**Kick-off: hounskull bascinet for re-enactment and display**

Re-enactment groups and museum shops want a wearable hounskull bascinet of about 1390: an egg-shaped steel helmet with a pointed face visor that lifts. It is for display and light re-enactment, not full-contact fighting, and no impact standard applies. We plan 600 a year.

**Fit**
- Heads up to 600 mm round, about 200 x 180 mm. Smaller heads may wear a padded cap.
- Eyes lie 105 to 120 mm below the top of the head.
- The top of the head stays at least 25 mm from the steel.
- Mass: 3.5 kg at most.
- With the visor shut, it travels in a crate compartment 420 x 300 x 300 mm inside.

**Visor**
- It lifts at least 60 degrees and stays at any height under its own weight.
- It moves with 5 to 20 N at the tip of the snout, either way.
- The ends of its travel withstand 100 N at the tip.
- It comes off and goes back by hand, without tools.
- The helmet must not tip on the head when the visor is up.

**Sight and air**
- Each eye gets an opening at least 80 mm long, measured along it.
- Breathing openings total at least 1,200 mm².
- No sight or air opening may pass a 10 mm rod, the smallest blunted point allowed on the field.
- The wearer's left cheek faces the opponent and stays closed. Openings for the eyes and in front of the mouth are allowed.

**Mail curtain**
Customers bring their own. It hangs from a leather band 2 mm thick, held by a 2.5 mm cord, along the lower edge and up towards the face on both sides.

**Environment**
Worn outdoors in rain and sweat, then wiped and oiled.

Processes and suppliers are open.

**Design reasoning**

**Getting the eyes to the slits**

I start from the head. A 600 mm head is about 200 x 180 mm, and I want a few millimetres round it, so the room inside the lining is 210 x 190 mm. With 4 mm of quilted linen, the steel measures 218 x 198 mm inside.

The top of the head must hang clear of the steel. Solid padding in the crown would fix one height, but eyes vary by 15 mm against the top of the head. I choose a sling: twelve linen gores rise from a headband and are gathered by a drawstring. As set, the top of the head is 35 mm from the steel.

The slits have to meet the eyes. In a level helmet they would sit only about 75 mm below the top of the head, on the forehead. Moving them 40 mm down would run them into the snout, whose top reaches z = 148 where it leaves the face. So I tip the helmet forward instead. The slits are about 150 mm ahead of the top of the head, and 15 degrees brings them down by 150 x sin 15° = 39 mm, to about 112 mm. Headband and sling are therefore built at 15 degrees to the shell.

**Two shells, four pressings**

The skull has about 0.14 m² of sheet, so at 1.6 mm it weighs 0.14 x 1.6 x 7.85 = 1.8 kg. The visor gets 1.2 mm. I estimate 2.9 kg complete. Sheet of 2 mm throughout would add about 0.9 kg and break the limit.

Pressed in one piece, the skull would need a blank about 460 mm across for a mouth of some 210 mm. That ratio of 2.2 is more than one draw takes. Split down the middle and drawn sideways, each half is only 101 mm deep and has no undercut. The same split suits the visor: drawn from the front, the snout would be a long narrow cone, while sideways it is an open half cone. Both shells are DC01 drawing steel, from laser-cut blanks, which suits 600 a year. The halves are butt welded and ground flush. Holes and slits are cut after drawing, so they keep their shape.

**A visor that stays where it is put**

A single hinge on the forehead is one option. A sideways knock of 100 N on the tip, about 135 mm ahead of it, makes 13.5 N m, or 270 N at the ends of a 50 mm hinge barrel. Pivots 200 mm apart see about 130 N, although the tip is 265 mm ahead of them. I put pivots at the temples. The forehead is nearly concentric with them, so the brow edge passes it with 2 to 3 mm to spare at 60 degrees.

The skull's side faces 9 degrees backwards at the pivots. A pressed flat on each side brings both rivets onto one crosswise axis.

A catch would hold only at its notches, so friction does the holding. I estimate the visor at 0.75 kg, with its weight 145 mm from the axis: 1.07 N m. A plain rivet hammered tight would lose its grip with the first wear. Instead, each pivot rivet has a 10 mm shoulder, 3.5 mm long, seated on the skull. The 1.6 mm hinge plate leaves 1.9 mm for two disc springs that stand 2.7 mm high together. Squeezed by 0.8 mm, they press with about 730 N. The plate rubs under the rivet head at 5.8 mm radius and the springs rub on each other at 5.2 mm. With oiled steel at 0.10, two pivots hold 2 x 730 x 0.10 x 11 mm = 1.6 N m; at 0.15 they hold 2.4 N m. The hammer has no say in it.

To take the visor off I could pull the pivots, but that would disturb the friction each time. So each plate ends in a knuckle between two knuckles rolled from the visor's arm, and an upright 4.5 mm pin joins them in a 4.8 mm bore. Pull two pins, draw the visor forward, and the plates stay on the skull. As worn, the pins lean from 15 degrees forward to 47 degrees back, so their weight keeps them in.

Shut, the visor lands on a boss pressed into each cheek. Raised, its brow edge swings at 130 mm from the axis, and the crown, leaning back 36 mm, reaches nearly 135 mm. With nothing between, they would meet at 67.5 degrees.

That stop would be a shallow wedge. At the tip, 269 mm from the axis, 100 N makes 27 N m, or 207 N along the edge's path. The crown climbs only about 9 degrees there, and oiled friction of 0.10 adds 6, so roughly 207 / tan 15° = 770 N would go through the pivots, some 380 N each. A visor knuckle, 17.1 mm long, would see 190 N x 3 mm over a section modulus of 4.1 mm³: about 140 MPa, near the yield of soft sheet before rolling hardens it. I estimate that the brow edge would start to dent from 50 N, and that with oil and the worst pressings it could ride over the crown at about 90 N.

So a steel ledge, 30 mm wide and 3 mm thick, is welded across the crown. It stops the brow edge at 62 degrees, where the edge stands upright and meets it squarely. They overlap by 2 mm, against 0.8 mm of play at the pivots, which now see only about 140 N together. The 207 N act at most 4.4 mm above the skull and make 0.91 N m: 46 MPa in a weld 2 mm thick and 71 MPa in the skull's sheet. If the brow edge touches over only 3 mm of its width, it sees 58 MPa.

**Seeing and breathing behind a closed cheek**

Each eye slit is 98 x 7 mm, on the crest of a ridge that turns a point away. The right cheek has 57 holes of 5 mm (1,119 mm²), and two mouth slits of 39 x 5.5 mm add 416 mm². The left cheek has no breathing holes.

**Trim, studs and strap**

Brass strips, 13 x 1 mm, edge the visor, with fourteen bought rivets peened flush inside so that the visor clears the skull. Thirteen turned brass studs carry the curtain. Each has a 4 mm cross hole whose lower side is 2.6 mm above the steel, over the 2 mm band. A 16 mm leather chin strap, with five buckle holes 10 mm apart, is there to stop the helmet tipping. Springs, trim and strap rivets, buckle, thread and cord are bought.

**Order of work**

Weld and grind the skull, and weld on the crown ledge; peen in the studs, then the pivot rivets with their springs and plates. Sew the liner, put it in from below and stitch it along the rim and face opening. Rivet the chin strap through liner and skull. Weld the visor, rivet on its strips, offer it up and drop in the pins.

**Checked against the brief**

- Head of 600 mm: not shown yet. The band leaves 210 x 190 mm, but the gores' feet leave about 200 x 183 mm, so the largest head touches front and back. The seam allowances, which aren't drawn, take room too: their thickness has to be worked out and the fit tried on such a head.
- Eye height: 112 mm as set; both ends of the range to be tested.
- Top of the head: met as set, with 35 mm. For eyes 120 mm down about 27 mm are left, and the linen's stretch could use up the 2 mm to spare, so that setting is to be measured under the helmet's weight. The steel is closer down the forehead.
- Mass: 2.9 kg estimated, to be weighed.
- Crate: met. 366 mm long over the nape stud, 270 mm high, 242 mm wide with both pin eyes turned out.
- Lift: met, 62 degrees.
- Holding: met by calculation, 1.6 against 1.07 N m; to be tested when freshly oiled. An error of 0.1 mm in the squeeze changes the hold by about 10%.
- Hand force: lifting takes 9 to 13 N. Lowering is missed in part: 2 to 6 N, because the weight helps. More friction would cure that but make lifting heavier. Disc springs of 1,200 N must replace these: they hold 2.64 to 3.96 N m, which makes at least 5.8 N down and at most 18.7 N up. Bought springs and sheet scatter by more than the 8% this leaves, so each rivet's shoulder must be matched to its measured springs and plate, and the pull at the tip tested both oiled and dry before release. They don't fit yet: the standard disc of this size and force, DIN 2093 A 20, is 1.1 mm thick, and two of them need 2.6 mm under the plate, where there are 1.9 mm. Pads 0.7 mm deeper would sink into the skull's side and press the rivets' tails into the liner. So the plates and the visor's arms have to move out by 0.7 mm on each side, and the visor's pressed shape has to be worked out again for that.
- 100 N at the ends: met at the top by calculation, with at most 71 MPa at the crown ledge, about half the yield of soft sheet; the ledge and its weld are to be tested before release. The cheek bosses are to be tested. They meet the visor's sides at a slant, so how far the load spreads its cheeks has to be worked out first.
- Removal without tools: met. Only weight keeps the pins in, so a wearer lying back can lose them. Each pin needs a longer foot and, under the lower knuckle, a spring cotter that fingers can pull. The cotter's hold in the foot and its room beside the skull, at every height of the visor, have to be worked out.
- Tipping: to be tested with the strap buckled.
- Eye openings: met, 98 mm. Air: met, 1,535 mm². Rod: met, the widest opening is 7 mm. Left cheek: met.
- Curtain: met, for band and cord.
- Weather: the skull and visor are painted inside and oiled outside; to be tested.

The model doesn't have these changes yet: it still has the 730 N disc springs and the 1.9 mm of room for them, and it lacks the longer pin feet and the spring cotters.

The 1.2 mm visor keeps down the weight that the pivots' friction must hold, but it also keeps this helmet out of full-contact fighting.

design.py (build123d, millimetres) builds the pieces and their assembly, and ends with product, the parts list, where each made piece names the folder of its shop programs. Its other words: bodies: what moves as one, the first standing still; joins: how the copies of a body hold; joints: a tree, each at 0 in the pose drawn; after: joints that move first; holds_by: the pair that keeps a setting, or hand, or load; flexible: thin and springy; stops: copies that meet at the end of a range; order: each copy with the way it comes from, and how far; show: about six seconds of the product at work; stands: false if it is held, hung or bolted down; set: formed after fitting; comes_out: pulls right out; in_place: wound, tied or threaded where it sits; yearly: how many are made in a year; spec: the ratings, loads, sizes and flows of such a product.

FILE: design.py
"""Hounskull bascinet with a side-pivot visor. The snout points to -y, and the wearer's right is -x."""
from functools import cache
from math import cos, hypot, radians, sin, tan

from build123d import *


# Skull: two pressed halves, butt welded and ground flush
SKULL_T, LINER_T = 1.6, 4
LINER_X, LINER_Y = 190 / 2 + LINER_T, 210 / 2 + LINER_T
HALF_WIDTH, HALF_LENGTH = LINER_X + SKULL_T, LINER_Y + SKULL_T
SHOULDER, HEIGHT, CROWN_BACK = 139, 270, 36  # the dome starts at the shoulder and leans back to the crown
RIM_Z, RIM_SLOPE, CHEEK_Y = 9.5, tan(radians(7)), -70  # the lower edge climbs from the cheek to the nape
OPENING = [(-79, 67), (-83, 118.5), (-93.5, 152.5), (-116.5, 173)]  # y, z of the face opening's edge
BOSS_AT, BOSS_R = (-52, 30), 20  # y, z of a boss in each cheek: the shut visor lands on it, and stays clear of the stitches

# Liner of quilted linen: a band, a headband, and a crown of gores that is slung below the steel
STITCH_INSET, STITCH_PITCH, STITCH_HOLE, THREAD_D = 8, 12, 2, 0.8
RIM_STITCHES, FACE_STITCHES = 19, 18  # holes on each side
TILT = radians(15)  # headband and crown sit level on the head when the helmet is tipped so far forward
BAND_Z, BAND_GAP = 115, 0.4  # the band's top at the ears; between the headband's ends
RING_AT, RING = (6.5, 157), (97.5, 106)  # y, z and half axes of the headband's top
GORES, GORE_W, GORE_TIP, GORE_INSET = 12, 46, 9, 4
GORE_LEAN, GORE_R, GORE_ARC = 15, 110, 48  # they hold the top of the head 112 above the slits
HEM_FLAT, HEM_R, HEM_ARC = 5, 4, 295  # each tip is turned over the drawstring and sewn down
CORD_D, CORD_TAIL = 3, 60

# Chin strap: two leather halves, riveted under the visor and buckled below the jaw
STRAP_W, STRAP_T, STRAP_AT, STRAP_LEAN = 16, 2, (-34, 106), radians(30)  # y, z of its rivets, in front of the ears
STRAP_END, STRAP_DROP, JAW, STRAP_R = 12, 94, 50, 25  # past the rivet; from the rivet to the jaw; half the jaw's width
STRAP_TAIL, PRONG_HOLE, PRONG_PITCH, PRONG_HOLES = 30, 3, 10, 5  # the long half, past the middle
FOLD_R, FOLD_ARC, FOLD_LEG = 3, 195, 14  # the short half is folded round the buckle and sewn down
BUCKLE_D, PRONG_D, BUCKLE_BARS = 3, 2, [(-12, -2.5), (4, 2.5), (14, 5)]  # along the long half, and above it
STRAP_RIVET_HEAD, STRAP_GRIP = (10, 1), STRAP_T + LINER_T + SKULL_T  # the head lies on the leather

# Visor: two pressed halves, butt welded and ground flush
VISOR_T, ARM_X, ARM_Y = 1.2, 104, 3  # behind ARM_Y the arms are flat
MASK = [(-5, 142.5, 58, 50), (62, 135, 58, 62), (129, 121, 52, 72), (196, 100, 39.5, 62.5)]  # z, reach, fullness at the front and the cheek
MASK_BOW = 500  # radius at which its front leans back
BROW_TOP, BROW_SLOPE, BROW_END = (-101.5, 187), radians(-28), 45.5  # y, z of the top edge at the middle; its run to the temple
CHIN_FOOT, CHIN_SLOPE, CHIN_END = (-142.5, 0), radians(3.5), 100  # the lower edge likewise
TEMPLE_EDGE, REAR_EDGE = [(-37.5, 161.5), (-15.5, 165)], [(-8.5, 99), (-26, 76), (-36.5, 39)]  # y, z
TIP_Y, TIP_Z, TIP_FLAT = -250, 90.5, 4  # the cone's apex, and how far it is blunted
SNOUT_SIDE, SNOUT_TOP, SNOUT_ROUND, SNOUT_BLEND = 0.485, 0.485, 415, 17  # slopes of the cone; its sides round off toward the cheeks
BELLY = [(31, 67.5), (62.5, 45), (88.5, 33), (114.5, 29), (151, 24.5), (192.5, 17.5)]  # the snout's underside: distance behind the apex, z
# Ridges: crest rows are x, y, z, width; the crest faces away from the hub; flanks are the run of the upper and the lower one
EYE = dict(crest=[(12.5, -131, 159.5, 9), (43.5, -120.5, 152.5, 9), (62.5, -111.5, 142.5, 9), (76, -99.5, 131, 9), (85.5, -83, 119.5, 11.5),
                  (91, -59.5, 106, 25), (88.5, -43.5, 99, 29)], hub=(0, -10, 124), depth=23, flanks=(0.86, 1.1))
MOUTH = dict(crest=[(13.5, -168.5, 32.5, 10.5), (27.5, -160, 36, 10.5), (37.5, -148.5, 41.5, 10.5), (39.5, -132, 49.5, 10.5)],
             hub=(0, -121, 74), depth=16.5, flanks=(0.9, 0.8))
RIDGE_R, RIDGE_BLEND = 4, 3
EYE_SLIT, EYE_SLIT_H, EYE_DEPTH = (12.5, 111), 7, 14  # start and end along the crest
MOUTH_SLIT, MOUTH_SLIT_H, MOUTH_DEPTH = (13.5, 47), 5.5, 6
SLIT_R = 1.5  # the cutter's, in the eye slits' corners
TEMPLATE = Plane((-180, -180, 0), x_dir=(1, -1, 0), z_dir=(-1, -1, 0))  # faces the right cheek and lays out its holes
BREATH_D = 5
BREATH_ROWS = [((85, 141), (85, 141), 1), ((74, 137), (98, 135), 2), ((62, 131), (109, 129), 3), ((50, 123), (121, 123), 4),
               ((38, 113), (132, 116), 5), ((26, 104), (146, 108), 6), ((15, 94), (133, 101), 6), ((2, 82), (146, 94), 7),
               ((-8, 72), (134, 82), 7), ((-18, 62), (123, 73), 7), ((15, 54), (111, 63), 5), ((28, 46), (51, 47), 2),
               ((102, 54), (102, 54), 1), ((41, 39), (41, 39), 1)]  # first hole, last hole, count

# Brass trim
TRIM_T, TRIM_W, TRIM_GAP = 1, 13, 0.2
RIVET_D, RIVET_HOLE, RIVET_HEAD = 3.5, 3.6, (6.2, 2.1)  # DIN 660
STRIP_HOLE = 4.2  # wide, so that a rolled strip meets all its rivets
SINK = 0.8  # the rivets are cropped and peened flush into countersinks, so that visor and skull pass
BROW_RIVETS, CHIN_RIVETS, SIDE_RIVETS = (0, 45, 79), (0, 58, 92.5), (12, 61)  # x; x; distance down the rear edge

# Hinges
PIN_D, BORE, PIN_LENGTH, PIN_CHAMFER, LOOP_R, LOOP_TURN = 4.5, 4.8, 80.5, 0.5, 6.25, 25
TUCK_R, TUCK_ARC = 4.5, 140  # closes the eye, so it stops on the knuckle however it is turned; the bender can't butt the end square
PIN_X, PIN_Y = ARM_X + BORE / 2, 8
PIVOT_Y, PIVOT_Z = 19, 138
BARREL, MIDDLE, END_PLAY, CURL = 69, 34, 0.4, 300
KNUCKLE, ARM_TOP = (BARREL - MIDDLE) / 2 - END_PLAY, PIVOT_Z + BARREL / 2
KNUCKLE_Z = [PIVOT_Z + way * (BARREL - KNUCKLE) / 2 for way in (-1, 1)]
HINGE_T, PLATE_L = SKULL_T, 22  # the plates' sheet; from the pin to the plate's round end
ARM_END = PIN_Y - BORE / 2 - HINGE_T - 2 * END_PLAY  # the arm is notched to here between its knuckles
# The pivot rivet's shoulder seats on the skull, so peening does not change how far the disc springs under the plate are squeezed
PIVOT_HEAD = (13, 3.5)
PIVOT_D, PIVOT_L, PLATE_HOLE = 10, 3.5, 10.2  # the shoulder
TENON_D, TENON_HOLE, PIVOT_TAIL = 5, 5.1, (7.5, 1.2)  # peened in the hollow of the pad, clear of the liner
DISC_D, DISC_BORE, DISC_T, DISC_H = 20, 10.2, 0.8, 1.35  # DIN 2093 B 20, drawn unloaded; two in series at each pivot
DISC_ROOM = PIVOT_L - HINGE_T  # squeezed to this, they hold the visor wherever it is left, also when the pivots are oiled
PAD_X, PAD_D = ARM_X - PIVOT_L, DISC_D + 2  # pressed flats that bring both pivots into line
LIFT, DRAW_OFF = 62, 135  # raised until the brow edge stands upright against the crown ledge; drawn forward until it is free
LEDGE_W, LEDGE_H, LEDGE_T, LEDGE_R = 30, 12, 3, 2  # before its underside is cut to the crown

# Vervelles
STUD_D, STUD_END, STUD_H, STUD_FLATS, STUD_HOLE, STUD_HOLE_Z = 10, 7.4, 9, 7.6, 4, 4.6
SHANK_D, SHANK_HOLE, STUD_TAIL = 4, 4.1, (6, 1.4)
STUD_PITCH, STUD_INSET, NAPE_STUDS = 40, 16.5, 4  # on each side of the one at the nape
CHEEK_STUDS, CHEEK_STEP = 2, (12, 19.5)  # each further forward and higher by this
SEAT_GAP = 0.05  # under a flat head or tail on curved sheet
STUD_GRIP = SKULL_T + SEAT_GAP

RIGHT = (-1, 0, 0)
GIRTH = Edge.make_ellipse(HALF_WIDTH, HALF_LENGTH, start_angle=90, end_angle=270)  # from the nape round the right side
PIVOT = Plane((-PAD_X, PIVOT_Y, PIVOT_Z), x_dir=(0, 1, 0), z_dir=RIGHT)
BROW = Plane((0, *BROW_TOP), x_dir=(1, 0, 0), z_dir=(0, -sin(BROW_SLOPE), cos(BROW_SLOPE)))
CHIN = Plane((0, *CHIN_FOOT), x_dir=(1, 0, 0), z_dir=(0, -sin(CHIN_SLOPE), cos(CHIN_SLOPE)))
BROW_LINE, CHIN_LINE = BROW.offset(-TRIM_W / 2), CHIN.offset(TRIM_W / 2)  # the middles of the strips
LEDGE_Y = PIVOT_Y + (BROW.origin - (0, PIVOT_Y, PIVOT_Z)).dot(BROW.z_dir) + SEAT_GAP  # where the brow edge stands upright
BAND_TOP, RING_TOP = (Plane((0, *at), x_dir=(1, 0, 0), z_dir=(0, sin(TILT), cos(TILT))) for at in ((0, BAND_Z), RING_AT))


def oval(centre, a, b, full=0):
    """An oval, cut off flat on the +x side; full squares its lower half."""
    turns = [radians(angle) for angle in range(54, 307, 18)]
    swell = [1 + full * sin(2 * t) ** 2 * (sin(t) < 0) for t in turns]
    points = [(centre[0] + a * k * cos(t), centre[1] + b * k * sin(t)) for t, k in zip(turns, swell)]
    curve = Edge.make_spline_approx(points, 0.03, min_deg=6, max_deg=9) if full else Edge.make_spline(points, parameters=turns)
    return Face(Wire([curve, Edge.make_line(curve @ 1, curve @ 0)]))


def seat(body, start, way):
    """The tangent plane where a ray from outside first meets a body."""
    point, normal = min(body.find_intersection_points(Axis(start, way)), key=lambda hit: (hit[0] - Vector(start)).length)
    return Plane(point, z_dir=normal)


def mirrored(plane):
    return Plane(*((-v.X, v.Y, v.Z) for v in (plane.origin, plane.x_dir, plane.z_dir)))


def both_sides(planes):
    return [*planes, *(mirrored(p) for p in planes if p.origin.X < -1)]


def punches(planes, d, reach=3):
    return [Solid.make_cylinder(d / 2, 2 * reach, plane.offset(-reach)) for plane in planes]


def side_view(plane, run):
    point = plane.from_local_coords((0, run))
    return point.Y, point.Z


# ---- Skull

@cache
def dome(wall):
    """The skull's form, so far inside its outer face."""
    turns = [radians(7.4 * k) for k in range(13)]  # it closes in a flat 4 across, which is polished away
    rows = [(z, 0, 1) for z in range(SHOULDER - 150, SHOULDER, 15)]
    rows += [(SHOULDER + (HEIGHT - wall - SHOULDER) * sin(t), CROWN_BACK * sin(t) ** 1.6, cos(t)) for t in turns]
    with BuildPart() as body:
        for z, y, size in rows:
            with BuildSketch(Plane.XY.offset(z)):
                add(oval((0, y), (HALF_WIDTH - wall) * size, (HALF_LENGTH - wall) * size))
        loft()
    return body.part


@cache
def skull_form(wall):
    with BuildPart() as body:
        add(dome(wall))
        with Locations(PIVOT.offset(-wall)):
            r = PAD_D / 2 - wall / 3
            Cone(r + 12, r, 10, align=(Align.CENTER, Align.CENTER, Align.MAX))
        with Locations(seat(mask(-VISOR_T), (-120, *BOSS_AT), (1, 0, 0)).offset(-BOSS_R - SEAT_GAP)):
            Sphere(BOSS_R - wall, rotation=(0, 90, 0))
    return body.part


@cache
def skull_outline(both=False):
    """The skull's side view, drawn out across its right half, or both."""
    corner, nape = ((y, RIM_Z + RIM_SLOPE * y) for y in (CHEEK_Y, 130))
    with BuildPart() as body:
        with BuildSketch(Plane.YZ) as side:
            with BuildLine():
                Spline(corner, *OPENING)
                Polyline(OPENING[-1], (OPENING[-1][0], HEIGHT + 20), (nape[0], HEIGHT + 20), nape, corner)
            make_face()
            fillet(side.vertices().sort_by(Axis.Y)[0], 5)
        extrude(amount=120, dir=RIGHT, both=both)
    return body.part


def on_skull(run, above_rim):
    """The tangent plane on the right half, so far round from the nape."""
    point, along = GIRTH.position_at(run, PositionMode.LENGTH), GIRTH.tangent_at(run, PositionMode.LENGTH)
    out = along.cross(Axis.Z.direction)
    return seat(dome(0), point + out * 10 + (0, 0, RIM_Z + RIM_SLOPE * point.Y + above_rim), -out)


@cache
def stitch_seats():
    """Stitch holes of the right half: from the nape along the rim, and up round the face opening to the middle of the brow."""
    face = (dome(0) & skull_outline()).faces().sort_by(Axis.X)[0]
    opening = face.edges().filter_by(lambda e: e.center().X < -1).sort_by(Axis.Y)[0]
    seats = [on_skull((k + 0.5) * STITCH_PITCH, STITCH_INSET) for k in range(RIM_STITCHES)]
    for k in range(FACE_STITCHES):
        u = (k + 0.5) / FACE_STITCHES
        out = face.normal_at(opening @ u)
        seats.append(seat(dome(0), opening @ u + out.cross(opening % u) * STITCH_INSET + out * 10, -out))
    return seats


@cache
def strap_seat():
    return seat(dome(0), (-120, *STRAP_AT), (1, 0, 0))


@cache
def stud_seats():
    """Vervelles of the right half and the middle; each plane's y runs along the row."""
    (step, rise), corner = CHEEK_STEP, NAPE_STUDS * STUD_PITCH
    spots = [(k * STUD_PITCH, STUD_INSET, 1, 0) for k in range(NAPE_STUDS)]
    spots += [(corner + k * step, STUD_INSET + k * rise, step, rise) for k in range(CHEEK_STUDS + 1)]
    pairs = [(on_skull(run, high), on_skull(run + ahead, high + up)) for run, high, ahead, up in spots]
    return [Plane(here.origin, (beyond.origin - here.origin).cross(here.z_dir), here.z_dir) for here, beyond in pairs]


def skull_holes():
    return [(TENON_HOLE, [PIVOT]), (SHANK_HOLE, stud_seats()), (STITCH_HOLE, stitch_seats())]


@cache
def make_skull_right():
    with BuildPart() as skull:
        add(skull_form(0) & skull_outline())
        add(skull_form(SKULL_T), mode=Mode.SUBTRACT)
        add([tool for d, seats in skull_holes() for tool in punches(seats, d)], mode=Mode.SUBTRACT)
        with Locations(strap_seat()):
            Cylinder(RIVET_HOLE / 2, 3 * SKULL_T, mode=Mode.SUBTRACT)
            Cone(RIVET_HOLE / 2, RIVET_HOLE / 2 + 2 * SINK, 2 * SINK, rotation=(0, 0, 45), mode=Mode.SUBTRACT)
    return skull.part


def make_skull_left():
    return mirror(make_skull_right(), Plane.YZ)


def make_crown_ledge():
    """It stands across the skull's seam and stops the raised visor."""
    with BuildPart() as ledge:
        with BuildSketch(Plane.XZ.offset(-LEDGE_Y)), Locations((0, HEIGHT - LEDGE_H / 2)):
            RectangleRounded(LEDGE_W, LEDGE_H, LEDGE_R)
        extrude(amount=-LEDGE_T)
        split(bisect_by=Plane.YZ, keep=Keep.BOTTOM)
        add(dome(0), mode=Mode.SUBTRACT)
        mirror(about=Plane.YZ)
    return ledge.part


# ---- Liner

def cloth(form, thickness=LINER_T):
    """The liner's sheet inside a form, cut back to the skull's edges."""
    with BuildPart() as sheet:
        thicken((form & skull_outline(both=True)).faces().filter_by(GeomType.PLANE, reverse=True).sort_by(SortBy.AREA)[-1], -thickness)
    return sheet.part


@cache
def band_form():
    with BuildPart() as body:
        with BuildSketch(Plane.XY.offset(-10)):
            Ellipse(LINER_Y, LINER_X, rotation=-90)
        extrude(amount=HEIGHT)
        split(bisect_by=BAND_TOP, keep=Keep.BOTTOM)
    return body.part


@cache
def headband_form():
    with BuildPart() as body:
        for plane, (x, y) in ((BAND_TOP, (LINER_X, LINER_Y / cos(TILT))), (RING_TOP, RING)):
            with BuildSketch(plane):
                Ellipse(y, x, rotation=90)
        loft()
        Box(BAND_GAP, HEIGHT, 2 * HEIGHT, align=(Align.CENTER, Align.MIN, Align.CENTER), mode=Mode.SUBTRACT)
    return body.part


def make_liner_band():
    with BuildPart() as band:
        add(cloth(band_form()))
        add(punches(both_sides([strap_seat().offset(-SKULL_T - LINER_T / 2)]), STRIP_HOLE), mode=Mode.SUBTRACT)
    return band.part


def make_liner_headband():
    return cloth(headband_form())


def gore_line():
    """A gore's middle line, from its foot: the arch, and the flat and the hem at its tip. Its x points to the crown."""
    with BuildLine() as line:
        arch = JernArc((0, 0), (sin(radians(GORE_LEAN)), cos(radians(GORE_LEAN))), GORE_R, -GORE_ARC)
        flat = Line(arch @ 1, arch @ 1 + (arch % 1) * HEM_FLAT)
        hem = JernArc(flat @ 1, flat % 1, HEM_R + LINER_T / 2, HEM_ARC)
    return arch.edge(), flat.edge(), hem.edge()


def make_liner_gore():
    arch, *tip = gore_line()
    across = lambda u: Plane(arch @ u, x_dir=(0, 0, 1), z_dir=arch % u)
    with BuildPart() as gore:
        for u in (0, 0.25, 0.5, 0.75, 1):
            with BuildSketch(across(u)):
                Rectangle(GORE_W + (GORE_TIP - GORE_W) * u, LINER_T)
        loft()
        with BuildSketch(across(1)):
            Rectangle(GORE_TIP, LINER_T)
        sweep(path=Wire(tip))
    return gore.part


def gore_seats():
    """Evenly round the headband's top."""
    ring = Edge.make_ellipse(*(half - GORE_INSET for half in RING), RING_TOP)
    spots = [(k + 0.5) / GORES for k in range(GORES)]
    return [Plane(ring @ u, x_dir=RING_TOP.z_dir.cross(ring % u), z_dir=ring % u) for u in spots]


def make_drawstring():
    """A turn through the gores' hems, with a knot and two ends that hang where the fingers reach them."""
    run, rise, _ = gore_line()[2].arc_center + (HEM_R - CORD_D / 2, 0)
    x, y = (half - GORE_INSET - run for half in RING)
    with BuildPart() as cord:
        with BuildLine(Plane.XY.offset(rise)):
            turn = EllipticalCenterArc((0, 0), x, y, start_angle=92, arc_size=356)
        with BuildSketch(Plane(turn @ 0, z_dir=turn % 0)):
            Circle(CORD_D / 2)
        sweep()
        with Locations((0, y, rise)):
            Sphere(CORD_D)
            for way in (-1, 1):
                Cylinder(CORD_D / 2, CORD_TAIL, rotation=(-15, way * 20, 0), align=(Align.CENTER, Align.CENTER, Align.MAX))
    return cord.part


def make_liner_thread():
    """Back stitch: the thread lies outside from hole to hole, and passes through each into the liner."""
    seats = [*stitch_seats(), *map(mirrored, stitch_seats()[::-1])]
    points, depth = [p.offset(THREAD_D / 2).origin for p in seats], SKULL_T + LINER_T / 2
    with BuildPart() as thread:
        add([Solid.make_cylinder(THREAD_D, depth + 1.1 * THREAD_D, p.offset(-depth)) for p in seats])
        add([Solid.make_cylinder(THREAD_D / 2, (b - a).length - THREAD_D / 2, Plane(a, z_dir=b - a).offset(THREAD_D / 4)) for a, b in zip(points, points[1:])])
    return thread.part


# ---- Chin strap

def strap_wall():
    """Where the middle of the leather lies on the liner, at the right rivet."""
    return strap_seat().offset(-SKULL_T - LINER_T - STRAP_T / 2)


def jaw_plane():
    """The strap's middle plane, from where the long half passes under the jaw."""
    _, y, z = strap_wall().origin
    plane = Plane((0, y, z), x_dir=(1, 0, 0), z_dir=(0, -cos(STRAP_LEAN), sin(STRAP_LEAN)))
    return plane.shift_origin(plane.from_local_coords((0, -STRAP_DROP)))


def strap_skew():
    """Across the strap where it lies on the cheek."""
    return strap_wall().z_dir.cross(jaw_plane().y_dir).normalized()


def strap_line(level):
    """The right side's middle line on that plane, from the rivet to below the jaw."""
    wall, plane = strap_wall(), jaw_plane()
    up = wall.z_dir.cross(plane.z_dir).normalized() * STRAP_END
    with BuildLine() as line:
        FilletPolyline(*(plane.to_local_coords(wall.origin + way * up) for way in (1, -1)), (-JAW, level), (5 - STRAP_TAIL, level), radius=STRAP_R)
    return line.line


def strap_half(level, end):
    """It runs down the right cheek, askew as the liner is there, and goes on as the line end."""
    plane = jaw_plane()
    with BuildPart() as strap:
        for line, way in ((strap_line(level), strap_skew()), (end, plane.z_dir)):
            with BuildSketch(plane):
                trace(line, STRAP_T)
            extrude(amount=STRAP_W / 2 / abs(way.dot(plane.z_dir)), dir=way, both=True)
        add(punches([strap_wall()], STRIP_HOLE), mode=Mode.SUBTRACT)
    return strap.part


def prong_seats():
    plane, first = jaw_plane(), (PRONG_D - PRONG_HOLE) / 2 - PRONG_PITCH * (PRONG_HOLES // 2)
    return [Plane(plane.from_local_coords((first + k * PRONG_PITCH, 0)), z_dir=-plane.y_dir) for k in range(PRONG_HOLES)]


def make_long_strap():
    with BuildPart() as strap:
        add(strap_half(0, Edge.make_line((-STRAP_TAIL, 0), (STRAP_TAIL, 0))))
        add(punches(prong_seats(), PRONG_HOLE), mode=Mode.SUBTRACT)
    return strap.part


FOLD_X = BUCKLE_BARS[2][0] + FOLD_R - (STRAP_T + BUCKLE_D) / 2  # the fold pulls on the rear bar


def make_short_strap():
    with BuildLine() as end:
        Line((-STRAP_TAIL, STRAP_T), (-FOLD_X, STRAP_T))
        fold = JernArc((-FOLD_X, STRAP_T), (1, 0), FOLD_R, FOLD_ARC)
        Line(fold @ 1, fold @ 1 + (fold % 1) * FOLD_LEG)
    return mirror(strap_half(STRAP_T, end.line), Plane.YZ)

def make_buckle():
    """On the jaw plane: a frame with three bars, and the prong on the middle one."""
    front, middle, _ = BUCKLE_BARS
    with BuildPart() as buckle:
        with BuildSketch(Plane.XY.offset(STRAP_W / 2 + 0.5), Plane.XY.offset(-STRAP_W / 2 - 0.5 - BUCKLE_D)):
            for a, b in zip(BUCKLE_BARS, BUCKLE_BARS[1:]):
                SlotCenterPoint((Vector(a) + Vector(b)) / 2, b, BUCKLE_D + 1)
        extrude(amount=BUCKLE_D)
        with Locations(*BUCKLE_BARS):
            Cylinder(BUCKLE_D / 2, STRAP_W + BUCKLE_D)
        with BuildLine():
            low = front[1] - (BUCKLE_D + PRONG_D) / 2 - SEAT_GAP
            FilletPolyline(middle, (0, middle[1]), (0, low), (front[0] - 1, low), radius=PRONG_D)
        with BuildSketch(Plane((*middle, 0), z_dir=RIGHT)):
            Circle(PRONG_D / 2)
        sweep()
    return buckle.part


# ---- Visor

@cache
def mask(lift):
    """The visor's form without snout and ridges, so far outside its outer face."""
    x, back = ARM_X + lift, 4 * PIN_Y - lift
    with BuildPart() as body:
        for z, reach, front, cheek in MASK:
            w, side = front + 0.8 * lift, ARM_Y - cheek - 0.5 * lift
            reach += lift * hypot(1, z / MASK_BOW)
            ahead = -(16 * reach + ARM_Y + 5 * side) / 10  # puts the curve's middle at its reach
            with BuildSketch(Plane.XY.offset(z)):
                with BuildLine():
                    Bezier((x, ARM_Y), (x, side), (w, ahead), (-w, ahead), (-x, side), (-x, ARM_Y))
                    Polyline((-x, ARM_Y), (-x, back), (x, back), (x, ARM_Y))
                make_face()
        loft()
    return body.part

def snout(wall):
    belly = Edge.make_spline([(0, TIP_Z), *BELLY])
    with BuildPart() as body:
        for u in ((TIP_FLAT + wall) / (belly % 0).X / belly.length, *(k / 14 for k in range(1, 15))):
            run, low, _ = belly @ u + (0, wall / (belly % u).X)
            half = SNOUT_SIDE * run * (1 - (run / SNOUT_ROUND) ** 3) - wall * hypot(1, SNOUT_SIDE)
            high = TIP_Z + SNOUT_TOP * run - wall * hypot(1, SNOUT_TOP)
            with BuildSketch(Plane.XZ.offset(-TIP_Y - run)):
                add(oval((0, (low + high) / 2), half, (high - low) / 2, full=0.05))
        loft()
    return body.part


def crest_rows(ridge):
    """From the right end of the crest to a little past the middle."""
    return [(-x, y, z, w) for x, y, z, w in ridge["crest"][::-1]] + ridge["crest"][:2]


def crest_line(ridge):
    return Edge.make_spline([row[:3] for row in crest_rows(ridge)])


def crest_plane(ridge, point):
    """Across a crest; its x points out of the visor, and its y up the face."""
    along, out = crest_line(ridge).tangent_at(point), point - ridge["hub"]
    return Plane(point, out - along * out.dot(along), -along)


def rib(ridge, wall):
    (up, down), depth = ridge["flanks"], ridge["depth"]
    with BuildPart() as body:
        for *point, width in crest_rows(ridge):
            a, b = (width / 2 - wall * (hypot(1, run) - run) for run in (up, down))
            with BuildSketch(crest_plane(ridge, Vector(point))) as section:
                Polygon((-wall, a), (-wall - depth, a + depth * up), (-wall - depth, -b - depth * down), (-wall, -b), align=None)
                fillet(section.vertices().group_by(Axis.X)[-1], RIDGE_R - wall)
        loft()
    return body.part


@cache
def visor_form(wall):
    """The right half of the visor's form and a little more, so far inside its outer face."""
    half = lambda solid: solid.split(Plane.YZ.offset(2), Keep.BOTTOM)
    with BuildPart() as body:
        add(half(mask(-wall)))
        for swelling, blend in ((snout(wall), SNOUT_BLEND), (rib(EYE, wall), RIDGE_BLEND), (rib(MOUTH, wall), RIDGE_BLEND)):
            add(half(swelling))
            fillet(body.edges(Select.NEW).filter_by(lambda e: e.center().X < 0), blend + wall)
    return body.part


def rear_edge():
    return Edge.make_spline([(PIN_Y, ARM_TOP - BARREL), *REAR_EDGE, side_view(CHIN, CHIN_END)])


@cache
def visor_outline():
    """The visor's side view, drawn out across both sides."""
    chin, brow, temple = side_view(CHIN, -10), side_view(BROW, -10), side_view(BROW, BROW_END)
    with BuildPart() as body:
        with BuildSketch(Plane.YZ):
            with BuildLine():
                rear = add(rear_edge()).edge()
                Polyline(rear @ 1, chin, (TIP_Y, chin[1]), (TIP_Y, brow[1]), brow, temple)
                Spline(temple, *TEMPLE_EDGE, (0, ARM_TOP))
                Polyline((0, ARM_TOP), (PIN_Y, ARM_TOP), rear @ 0)
            make_face()
        extrude(amount=120, both=True)
        split(bisect_by=Plane.XZ.offset(-ARM_END))
    return body.part


def inside_rear_edge(u, inset):
    return rear_edge() @ u + (rear_edge() % u).cross(Axis.Z.direction) * inset


def side_seat(run):
    """On the visor's face under the middle of the side strip, so far down the rear edge."""
    y, z, _ = inside_rear_edge(run / rear_edge().length, TRIM_W / 2)
    return seat(mask(0), (-120, y, z), (1, 0, 0))


def front_seat(line, x):
    """On the visor's face under the middle of the brow or chin strip, so far to the right."""
    return seat(mask(0), line.from_local_coords((-x, -50)), line.y_dir)


@cache
def rivet_seats():
    """Trim rivets of the right half and the middle."""
    return {"brow": [front_seat(BROW_LINE, x) for x in BROW_RIVETS], "chin": [front_seat(CHIN_LINE, x) for x in CHIN_RIVETS],
            "side": [side_seat(run) for run in SIDE_RIVETS]}


def sink_seats():
    """The same, on the visor's inside."""
    return [p.reverse().offset(VISOR_T) for seats in rivet_seats().values() for p in seats]


@cache
def breath_seats():
    spots = [Vector(a) + (Vector(b) - Vector(a)) * k / max(n - 1, 1) for a, b, n in BREATH_ROWS for k in range(n)]
    return [seat(visor_form(0), TEMPLATE.from_local_coords(spot), -TEMPLATE.z_dir) for spot in spots]


def crest_points(ridge, start, end, count):
    """Points on a crest, between two distances to the right of the middle."""
    crest, (x, y, z, _) = crest_line(ridge), ridge["crest"][0]
    middle = crest.param_at_point((-x, y, z)) * crest.length + x
    return [crest.position_at(middle - start - (end - start) * k / (count - 1), PositionMode.LENGTH) for k in range(count)]


def slit_points(ridge, start, end, count):
    """A plane that faces a length of crest, and points of the crest on it."""
    points = crest_points(ridge, start, end, count)
    chord, out = (points[0] - points[-1]).normalized(), points[count // 2] - ridge["hub"]
    plane = Plane(points[count // 2], chord, out - chord * out.dot(chord))
    return plane, [tuple(plane.to_local_coords(p))[:2] for p in points]


def slits():
    """Plane, outline on it, and depth of the eye slit and the mouth slit."""
    (eye_plane, eye_points), (mouth_plane, mouth_points) = slit_points(EYE, *EYE_SLIT, 7), slit_points(MOUTH, *MOUTH_SLIT, 3)
    with BuildSketch() as eye:
        trace(Edge.make_spline(eye_points), EYE_SLIT_H)
        fillet(eye.vertices(), SLIT_R)
    with BuildSketch() as mouth:
        SlotArc(Edge.make_three_point_arc(*mouth_points), MOUTH_SLIT_H)
    return {"eye": (eye_plane, eye.face(), EYE_DEPTH), "mouth": (mouth_plane, mouth.face(), MOUTH_DEPTH)}


def knuckle(rolled):
    """A tab on the right arm, about its pin; it lies flat until it is rolled."""
    with BuildPart() as tab:
        with BuildSketch(Plane.XZ.offset(PIN_Y - ARM_END)), Locations((BORE / 2 + VISOR_T / 2, 0)):
            Rectangle(VISOR_T, KNUCKLE)
        extrude(amount=PIN_Y - ARM_END + (0 if rolled else radians(CURL) * (BORE + VISOR_T) / 2), dir=(0, 1, 0))
        if rolled:
            add(curl(KNUCKLE, VISOR_T))
    return tab.part


@cache
def visor_half(rolled):
    """What both halves share, as a right half."""
    with BuildPart() as visor:
        add(visor_form(0) & visor_outline().split(Plane.YZ, Keep.BOTTOM))
        add(visor_form(VISOR_T), mode=Mode.SUBTRACT)
        for plane, outline, depth in slits().values():
            extrude(plane * outline, depth, both=True, mode=Mode.SUBTRACT)
        with Locations(*sink_seats()):
            Cylinder(RIVET_HOLE / 2, 3 * VISOR_T, mode=Mode.SUBTRACT)
            Cone(RIVET_HOLE / 2, RIVET_HOLE / 2 + 2 * SINK, 2 * SINK, mode=Mode.SUBTRACT)
        with Locations(*[(-PIN_X, PIN_Y, z) for z in KNUCKLE_Z]):
            add(knuckle(rolled))
    return visor.part


def make_visor_right(rolled=True):
    with BuildPart() as visor:
        add(visor_half(rolled))
        add(punches(breath_seats(), BREATH_D, 2), mode=Mode.SUBTRACT)
    return visor.part


def make_visor_left(rolled=True):
    return mirror(visor_half(rolled), Plane.YZ)


# ---- Brass trim

def trim(region, seats):
    """The part of a region that lies as a brass strip on the visor."""
    with BuildPart() as strip:
        add(mask(TRIM_T) & region)
        add(mask(0), mode=Mode.SUBTRACT)
        add(punches(seats, STRIP_HOLE), mode=Mode.SUBTRACT)
    return strip.part


def make_brow_strip():
    last = rivet_seats()["brow"][-1]
    end = Plane(last.origin, z_dir=last.z_dir.cross(BROW.z_dir)).offset(TRIM_W / 2)
    with BuildPart() as region:
        with BuildSketch(BROW):
            Rectangle(2 * ARM_X, 2 * (BROW_END + TRIM_W))
        extrude(amount=-TRIM_W)
        for plane in (end, mirrored(end)):
            split(bisect_by=plane, keep=Keep.BOTTOM)
    return trim(region.part, both_sides(rivet_seats()["brow"]))


def make_chin_strip():
    return trim(visor_outline().split(CHIN.offset(TRIM_W), Keep.BOTTOM), both_sides(rivet_seats()["chin"]))


@cache
def make_side_strip_right():
    rear = rear_edge()
    inner = Edge.make_spline([inside_rear_edge(k / 10, TRIM_W) for k in range(11)])
    with BuildPart() as region:
        with BuildSketch(Plane.YZ):
            add(Face(Wire([rear, Edge.make_line(rear @ 1, inner @ 1), inner, Edge.make_line(inner @ 0, rear @ 0)])))
        extrude(amount=120, dir=RIGHT)
        split(bisect_by=CHIN.offset(TRIM_W + TRIM_GAP))
        split(bisect_by=Plane.XZ.offset(-ARM_END))
    return trim(region.part, rivet_seats()["side"])


def make_side_strip_left():
    return mirror(make_side_strip_right(), Plane.YZ)


# ---- Small pieces

def curl(length, thickness):
    """Rolled round the z axis; its sheet arrives from -y on the +x side."""
    with BuildPart() as barrel:
        with BuildSketch(Plane.XZ), Locations((BORE / 2 + thickness / 2, 0)):
            Rectangle(thickness, length)
        revolve(revolution_arc=CURL)
    return barrel.part


def make_pivot_plate():
    """The right one, round its pin; the left one is the same piece turned over."""
    with BuildPart() as plate:
        with BuildSketch(Plane.YZ.offset(BORE / 2)):
            with BuildLine():
                heel = Polyline((PLATE_L - MIDDLE / 2, MIDDLE / 2), (0, MIDDLE / 2), (0, -MIDDLE / 2), (PLATE_L - MIDDLE / 2, -MIDDLE / 2))
                ThreePointArc(heel @ 0, (PLATE_L, 0), heel @ 1)
            make_face()
            with Locations((PIVOT_Y - PIN_Y, 0)):
                Circle(PLATE_HOLE / 2, mode=Mode.SUBTRACT)
        extrude(amount=HINGE_T, dir=(1, 0, 0))
        add(curl(MIDDLE, HINGE_T), rotation=(180, 0, 0))
    return plate.part


def make_hinge_pin():
    with BuildPart() as pin:
        with BuildLine(Plane.XZ):
            Line((0, 0), (0, PIN_LENGTH))
            top = JernArc((0, PIN_LENGTH), (0, 1), LOOP_R, -180)
            side = Line(top @ 1, top @ 1 + (top % 1) * (LOOP_R - TUCK_R))
            JernArc(side @ 1, side % 1, TUCK_R, -TUCK_ARC)
        with BuildSketch():
            Circle(PIN_D / 2)
        sweep()
        chamfer(pin.faces().sort_by(Axis.Z)[0].edges(), PIN_CHAMFER)
    return pin.part


def make_vervelle(tail=None):
    """Seated on z = 0. tail: diameter and length of the shank's end, if it is not yet peened."""
    d, length = tail or STUD_TAIL
    with BuildPart() as stud:
        with BuildSketch(Plane.XZ):
            with BuildLine():
                ThreePointArc((STUD_END / 2, 0), (STUD_D / 2, STUD_H / 2), (STUD_END / 2, STUD_H))
                Polyline((STUD_END / 2, STUD_H), (0, STUD_H), (0, 0), (STUD_END / 2, 0))
            make_face()
        revolve()
        Box(2 * STUD_D, STUD_FLATS, 2 * STUD_H, mode=Mode.INTERSECT)
        with Locations(Plane.XZ.shift_origin((0, 0, STUD_HOLE_Z))):
            Cylinder(STUD_HOLE / 2, STUD_D, mode=Mode.SUBTRACT)
        with BuildSketch():
            Circle(SHANK_D / 2)
        extrude(amount=-STUD_GRIP)
        with BuildSketch(Plane.XY.offset(-STUD_GRIP)):
            Circle(d / 2)
        extrude(amount=-length)
        if not tail:
            fillet(stud.edges().sort_by(Axis.Z)[0], length * 0.8)
    return stud.part


def rivet(head, shank):
    """A round head (diameter, height) on z = 0, and the shank as it is set: radius and z, from the head down."""
    with BuildPart() as body:
        with BuildSketch(Plane.XZ):
            with BuildLine():
                TangentArc((0, head[1]), (head[0] / 2, 0), tangent=(1, 0))
                Polyline((head[0] / 2, 0), *shank, (0, shank[-1][1]), (0, head[1]))
            make_face()
        revolve()
    return body.part


def flush_rivet(head, grip):
    r = RIVET_D / 2
    return rivet(head, [(r, 0), (r, SINK - grip), (r + SINK, -grip)])


def make_trim_rivet():
    return flush_rivet(RIVET_HEAD, SEAT_GAP + TRIM_T + VISOR_T)


def make_strap_rivet():
    return flush_rivet(STRAP_RIVET_HEAD, STRAP_GRIP)


def make_pivot_rivet(tail=None):
    """tail: diameter and length of the tenon's end, if it is not yet peened."""
    (d, length), inside = tail or PIVOT_TAIL, -PIVOT_L - SKULL_T
    shank = [(PIVOT_D / 2, 0), (PIVOT_D / 2, -PIVOT_L), (TENON_D / 2, -PIVOT_L)]
    peened = [] if tail else [(TENON_D / 2, inside), (d / 2, inside)]
    return rivet(PIVOT_HEAD, [*shank, *peened, (d / 2, inside - length)])


def make_spring_washer():
    with BuildPart() as disc:
        with BuildSketch(Plane.XZ):
            Polygon((DISC_D / 2, 0), (DISC_D / 2, DISC_T), (DISC_BORE / 2, DISC_H), (DISC_BORE / 2, DISC_H - DISC_T), align=None)
            fillet(vertices(), 0.12 * DISC_T)
        revolve()
    return disc.part


PIVOTS, STUDS = both_sides([PIVOT]), both_sides(stud_seats())
DISC_SEATS = [side.offset(-DISC_H) for p in PIVOTS for side in (p.offset(DISC_ROOM / 2), p.offset(DISC_ROOM / 2).reverse())]  # they turn on each other, at their hard inner edges
STRAP_RIVETS = [p.reverse().offset(STRAP_GRIP) for p in both_sides([strap_seat()])]
TRIM_RIVETS = [p for seats in rivet_seats().values() for p in both_sides(seats)]
PIN_Z = ARM_TOP + LOOP_R + PIN_D / 2 - PIN_LENGTH  # the loop rests on the arm

if __name__ == "__main__":
    plate, pin, stud, disc, gore = make_pivot_plate(), make_hinge_pin(), make_vervelle(), make_spring_washer(), make_liner_gore()
    trim_rivet, strap_rivet, pivot_rivet = make_trim_rivet(), make_strap_rivet(), make_pivot_rivet()
    assembly = Compound(children=[
        Location() * make_skull_right(),  # Skull right-1
        Location() * make_skull_left(),  # Skull left-1
        Location() * make_crown_ledge(),  # Crown ledge-1
        Location() * make_liner_band(),  # Liner band-1
        Location() * make_liner_headband(),  # Liner headband-1
        *[p.location * gore for p in gore_seats()],  # Liner gore
        RING_TOP.location * make_drawstring(),  # Drawstring-1
        Location() * make_liner_thread(),  # Liner thread-1
        Location() * make_long_strap(),  # Long strap-1
        Location() * make_short_strap(),  # Short strap-1
        jaw_plane().location * make_buckle(),  # Buckle-1
        *[p.location * strap_rivet for p in STRAP_RIVETS],  # Strap rivet
        *[p.location * stud for p in STUDS],  # Vervelle
        *[p.location * disc for p in DISC_SEATS],  # Spring washer
        *[p.offset(PIVOT_L).location * pivot_rivet for p in PIVOTS],  # Pivot rivet
        Location((-PIN_X, PIN_Y, PIVOT_Z)) * plate,  # Pivot plate-1
        Location((PIN_X, PIN_Y, PIVOT_Z), (0, 180, 0)) * plate,  # Pivot plate-2
        Location() * make_visor_right(),  # Visor right-1
        Location() * make_visor_left(),  # Visor left-1
        Location() * make_brow_strip(),  # Brow strip-1
        Location() * make_chin_strip(),  # Chin strip-1
        Location() * make_side_strip_right(),  # Side strip right-1
        Location() * make_side_strip_left(),  # Side strip left-1
        *[p.offset(TRIM_T + SEAT_GAP).location * trim_rivet for p in TRIM_RIVETS],  # Trim rivet
        Location((-PIN_X, PIN_Y, PIN_Z), (0, 0, -90 + LOOP_TURN)) * pin,  # Hinge pin-1
        Location((PIN_X, PIN_Y, PIN_Z), (0, 0, -90 - LOOP_TURN)) * pin,  # Hinge pin-2
    ])


def made(name, material, finish, **more):
    return {name: {"folder": name.lower().replace(" ", "_"), "material": material, "finish": finish, **more}}


def put_along(name, planes):
    return [{"put": [f"{name}-{k}"], "from": list(p.z_dir), "travel": 15} for k, p in enumerate(planes, 1)]


def peened(name, planes, shell):
    """What stands on the seam is peened over both halves."""
    return [[f"{name}-{k}", f"{shell} {side}-1", "stake"] for k, p in enumerate(planes, 1) for side, way in zip(SIDES, (-1, 1)) if way * p.origin.X > -1]


STEEL = ("steel DC01", "polished steel")
BRASS = ("brass C260", "brass")
LINEN, LEATHER = ("fabric", "#a9826c fabric"), ("leather", "#5a3a24 leather")
SIDES = ("right", "left")
GORE_COPIES = [f"Liner gore-{k + 1}" for k in range(GORES)]
PINS_OUT = {f"{side} pin": PIN_LENGTH for side in SIDES}

product = {
    "name": "Hounskull bascinet helmet",
    "yearly": 600,
    "pieces": {
        **made("Skull right", *STEEL, inside="black paint"), **made("Skull left", *STEEL, inside="black paint"),  # against rust behind the liner
        **made("Visor right", *STEEL), **made("Visor left", *STEEL),  # painted inside too; that coat is not drawn
        **made("Pivot plate", *STEEL), **made("Hinge pin", "mild steel S235", "polished steel"),
        **made("Crown ledge", "mild steel S235", "polished steel"),
        **made("Pivot rivet", "mild steel S235", "polished steel", set=True), **made("Vervelle", *BRASS, set=True),
        **made("Brow strip", *BRASS), **made("Chin strip", *BRASS), **made("Side strip right", *BRASS), **made("Side strip left", *BRASS),
        **made("Liner band", *LINEN), **made("Liner headband", *LINEN), **made("Liner gore", *LINEN),
        **made("Long strap", *LEATHER), **made("Short strap", *LEATHER),
        "Buckle": {"bought": "solid brass double-bar strap buckle, 16", "material": "brass", "finish": "brass"},
        "Trim rivet": {"bought": "solid brass round-head rivet DIN 660, 3.5 x 4", "material": "brass C260", "finish": "brass", "set": True},  # cropped to 3
        "Strap rivet": {"bought": "solid brass belt rivet, 3.5 x 9, head 10", "material": "brass C260", "finish": "brass", "set": True},
        "Spring washer": {"bought": "disc spring DIN 2093 B, 20 x 10.2 x 0.8, 745 N", "material": "spring steel 51CrV4", "finish": "phosphated, dark grey", "grams": 1.5, "flexible": True},
        "Liner thread": {"bought": "waxed linen thread 0.8", "material": "fabric", "finish": "#3a2e2a fabric", "grams": 2},
        "Drawstring": {"bought": "linen cord 3", "material": "fabric", "finish": "#d8cbb0 fabric", "grams": 2},
    },
    "bodies": {
        "skull": ["Skull right-1"],
        "plates": ["Pivot plate-1", "Pivot plate-2"],  # each turns by itself once the visor is off
        "visor": ["Visor right-1", "Visor left-1", "Brow strip-1", "Chin strip-1", "Side strip right-1", "Side strip left-1",
                  *(f"Trim rivet-{k + 1}" for k in range(len(TRIM_RIVETS)))],
        "right pin": ["Hinge pin-1"],
        "left pin": ["Hinge pin-2"],
    },
    "joins": [
        ["Skull right-1", "Skull left-1", "weld"], ["Visor right-1", "Visor left-1", "weld"],  # TIG butt welds, ground flush
        *(["Crown ledge-1", f"Skull {side}-1", "weld"] for side in SIDES),  # a fillet weld along its back, not drawn
        *([piece, "Liner headband-1", "sew"] for piece in ("Liner band-1", *GORE_COPIES)),  # seam allowances and bindings are not drawn
        *(["Drawstring-1", gore, "sew"] for gore in GORE_COPIES),  # the hems are sewn round it; drawn tighter, it lifts the helmet on the head
        ["Liner band-1", "Liner thread-1", "sew"], ["Liner headband-1", "Liner thread-1", "sew"],
        *(["Liner thread-1", f"Skull {side}-1", "tie"] for side in SIDES),  # laced through the holes
        ["Short strap-1", "Buckle-1", "tie"],  # the leather is wound round the rear bar and sewn down
        *peened("Vervelle", STUDS, "Skull"), *peened("Pivot rivet", PIVOTS, "Skull"), *peened("Strap rivet", STRAP_RIVETS, "Skull"),
        *peened("Trim rivet", TRIM_RIVETS, "Visor"),
    ],

    "joints": [
        {"name": "lift", "type": "hinge", "on": "skull", "moves": "plates", "at": [0, PIVOT_Y, PIVOT_Z], "axis": list(RIGHT),
         "range": [0, LIFT], "holds_by": ["Pivot rivet-1", "Pivot plate-1"]},  # at both pivots the disc springs press the plate against the rivet's head
        *({"name": pin, "type": "slide", "on": "plates", "moves": pin, "at": [x, PIN_Y, PIVOT_Z], "axis": [0, 0, 1],
           "range": [0, PIN_LENGTH], "comes_out": True} for pin, x in zip(PINS_OUT, (-PIN_X, PIN_X))),  # the pins can also turn
        {"name": "visor off", "type": "slide", "on": "plates", "moves": "visor", "at": [0, PIN_Y, PIVOT_Z], "axis": [0, -1, 0],
         "range": [0, DRAW_OFF], "comes_out": True, "after": PINS_OUT},
    ],
    "stops": [{"joint": "lift", "at": 0, "between": ["Visor right-1", "Skull right-1"]},  # on the bosses of both cheeks
              {"joint": "lift", "at": LIFT, "between": ["Visor right-1", "Crown ledge-1"]}],  # the brow edge meets the ledge

    "order": [
        {"put": ["Skull right-1"]},
        {"put": ["Skull left-1"], "from": [1, 0, 0], "travel": 30},
        {"put": ["Crown ledge-1"], "from": [0, 0, 1], "travel": 30},
        *put_along("Vervelle", STUDS),
        *put_along("Spring washer", [p for p in PIVOTS for _ in range(2)]),  # they go onto the rivet's shoulder with the plate
        *put_along("Pivot plate", PIVOTS),
        *put_along("Pivot rivet", PIVOTS),
        {"group": "liner", "steps": [
            {"put": ["Liner band-1"]},
            {"put": ["Liner headband-1"], "from": list(BAND_TOP.z_dir), "travel": 30},
            {"put": GORE_COPIES, "from": list(RING_TOP.z_dir), "travel": 30},
            {"put": ["Drawstring-1"], "in_place": "threaded"}]},
        {"put": ["@liner"], "from": [0, 0, -1], "travel": HEIGHT},
        {"put": ["Liner thread-1"], "in_place": "threaded"},
        {"group": "strap", "steps": [
            {"put": ["Buckle-1"]},
            {"put": ["Short strap-1"], "in_place": "threaded"},
            {"put": ["Long strap-1"], "in_place": "threaded"}]},
        {"put": ["@strap"], "from": [0, 0, -1], "travel": SHOULDER},
        *put_along("Strap rivet", STRAP_RIVETS),
        {"group": "visor", "steps": [
            {"put": ["Visor right-1"]},
            {"put": ["Visor left-1"], "from": [1, 0, 0], "travel": 30},
            {"put": ["Side strip right-1"], "from": list(RIGHT), "travel": 30},
            {"put": ["Side strip left-1"], "from": [1, 0, 0], "travel": 30},
            {"put": ["Chin strip-1"], "from": list(-CHIN.y_dir), "travel": 120},
            {"put": ["Brow strip-1"], "from": list(-BROW.y_dir), "travel": 60},
            *put_along("Trim rivet", TRIM_RIVETS)]},
        {"put": ["@visor"], "from": [0, -1, 0], "travel": DRAW_OFF},
        {"put": ["Hinge pin-1", "Hinge pin-2"], "from": [0, 0, 1], "travel": PIN_LENGTH},
    ],
    "show": [{"move": {"lift": LIFT}, "seconds": 1.8}, {"move": {"lift": 0}, "seconds": 1.6}, {"move": PINS_OUT, "seconds": 0.7},
             {"move": {"visor off": DRAW_OFF}, "seconds": 1}, {"move": {"visor off": 0}, "seconds": 1},
             {"move": dict.fromkeys(PINS_OUT, 0), "seconds": 0.7}],
    "stands": False,  # worn on the head, tipped forward by TILT, which brings the slits to the eyes
    "spec": {"size": [None, None, 260], "use": "worn, outdoor", "loads": [{"joint": "lift", "newtons": 100}]},
}
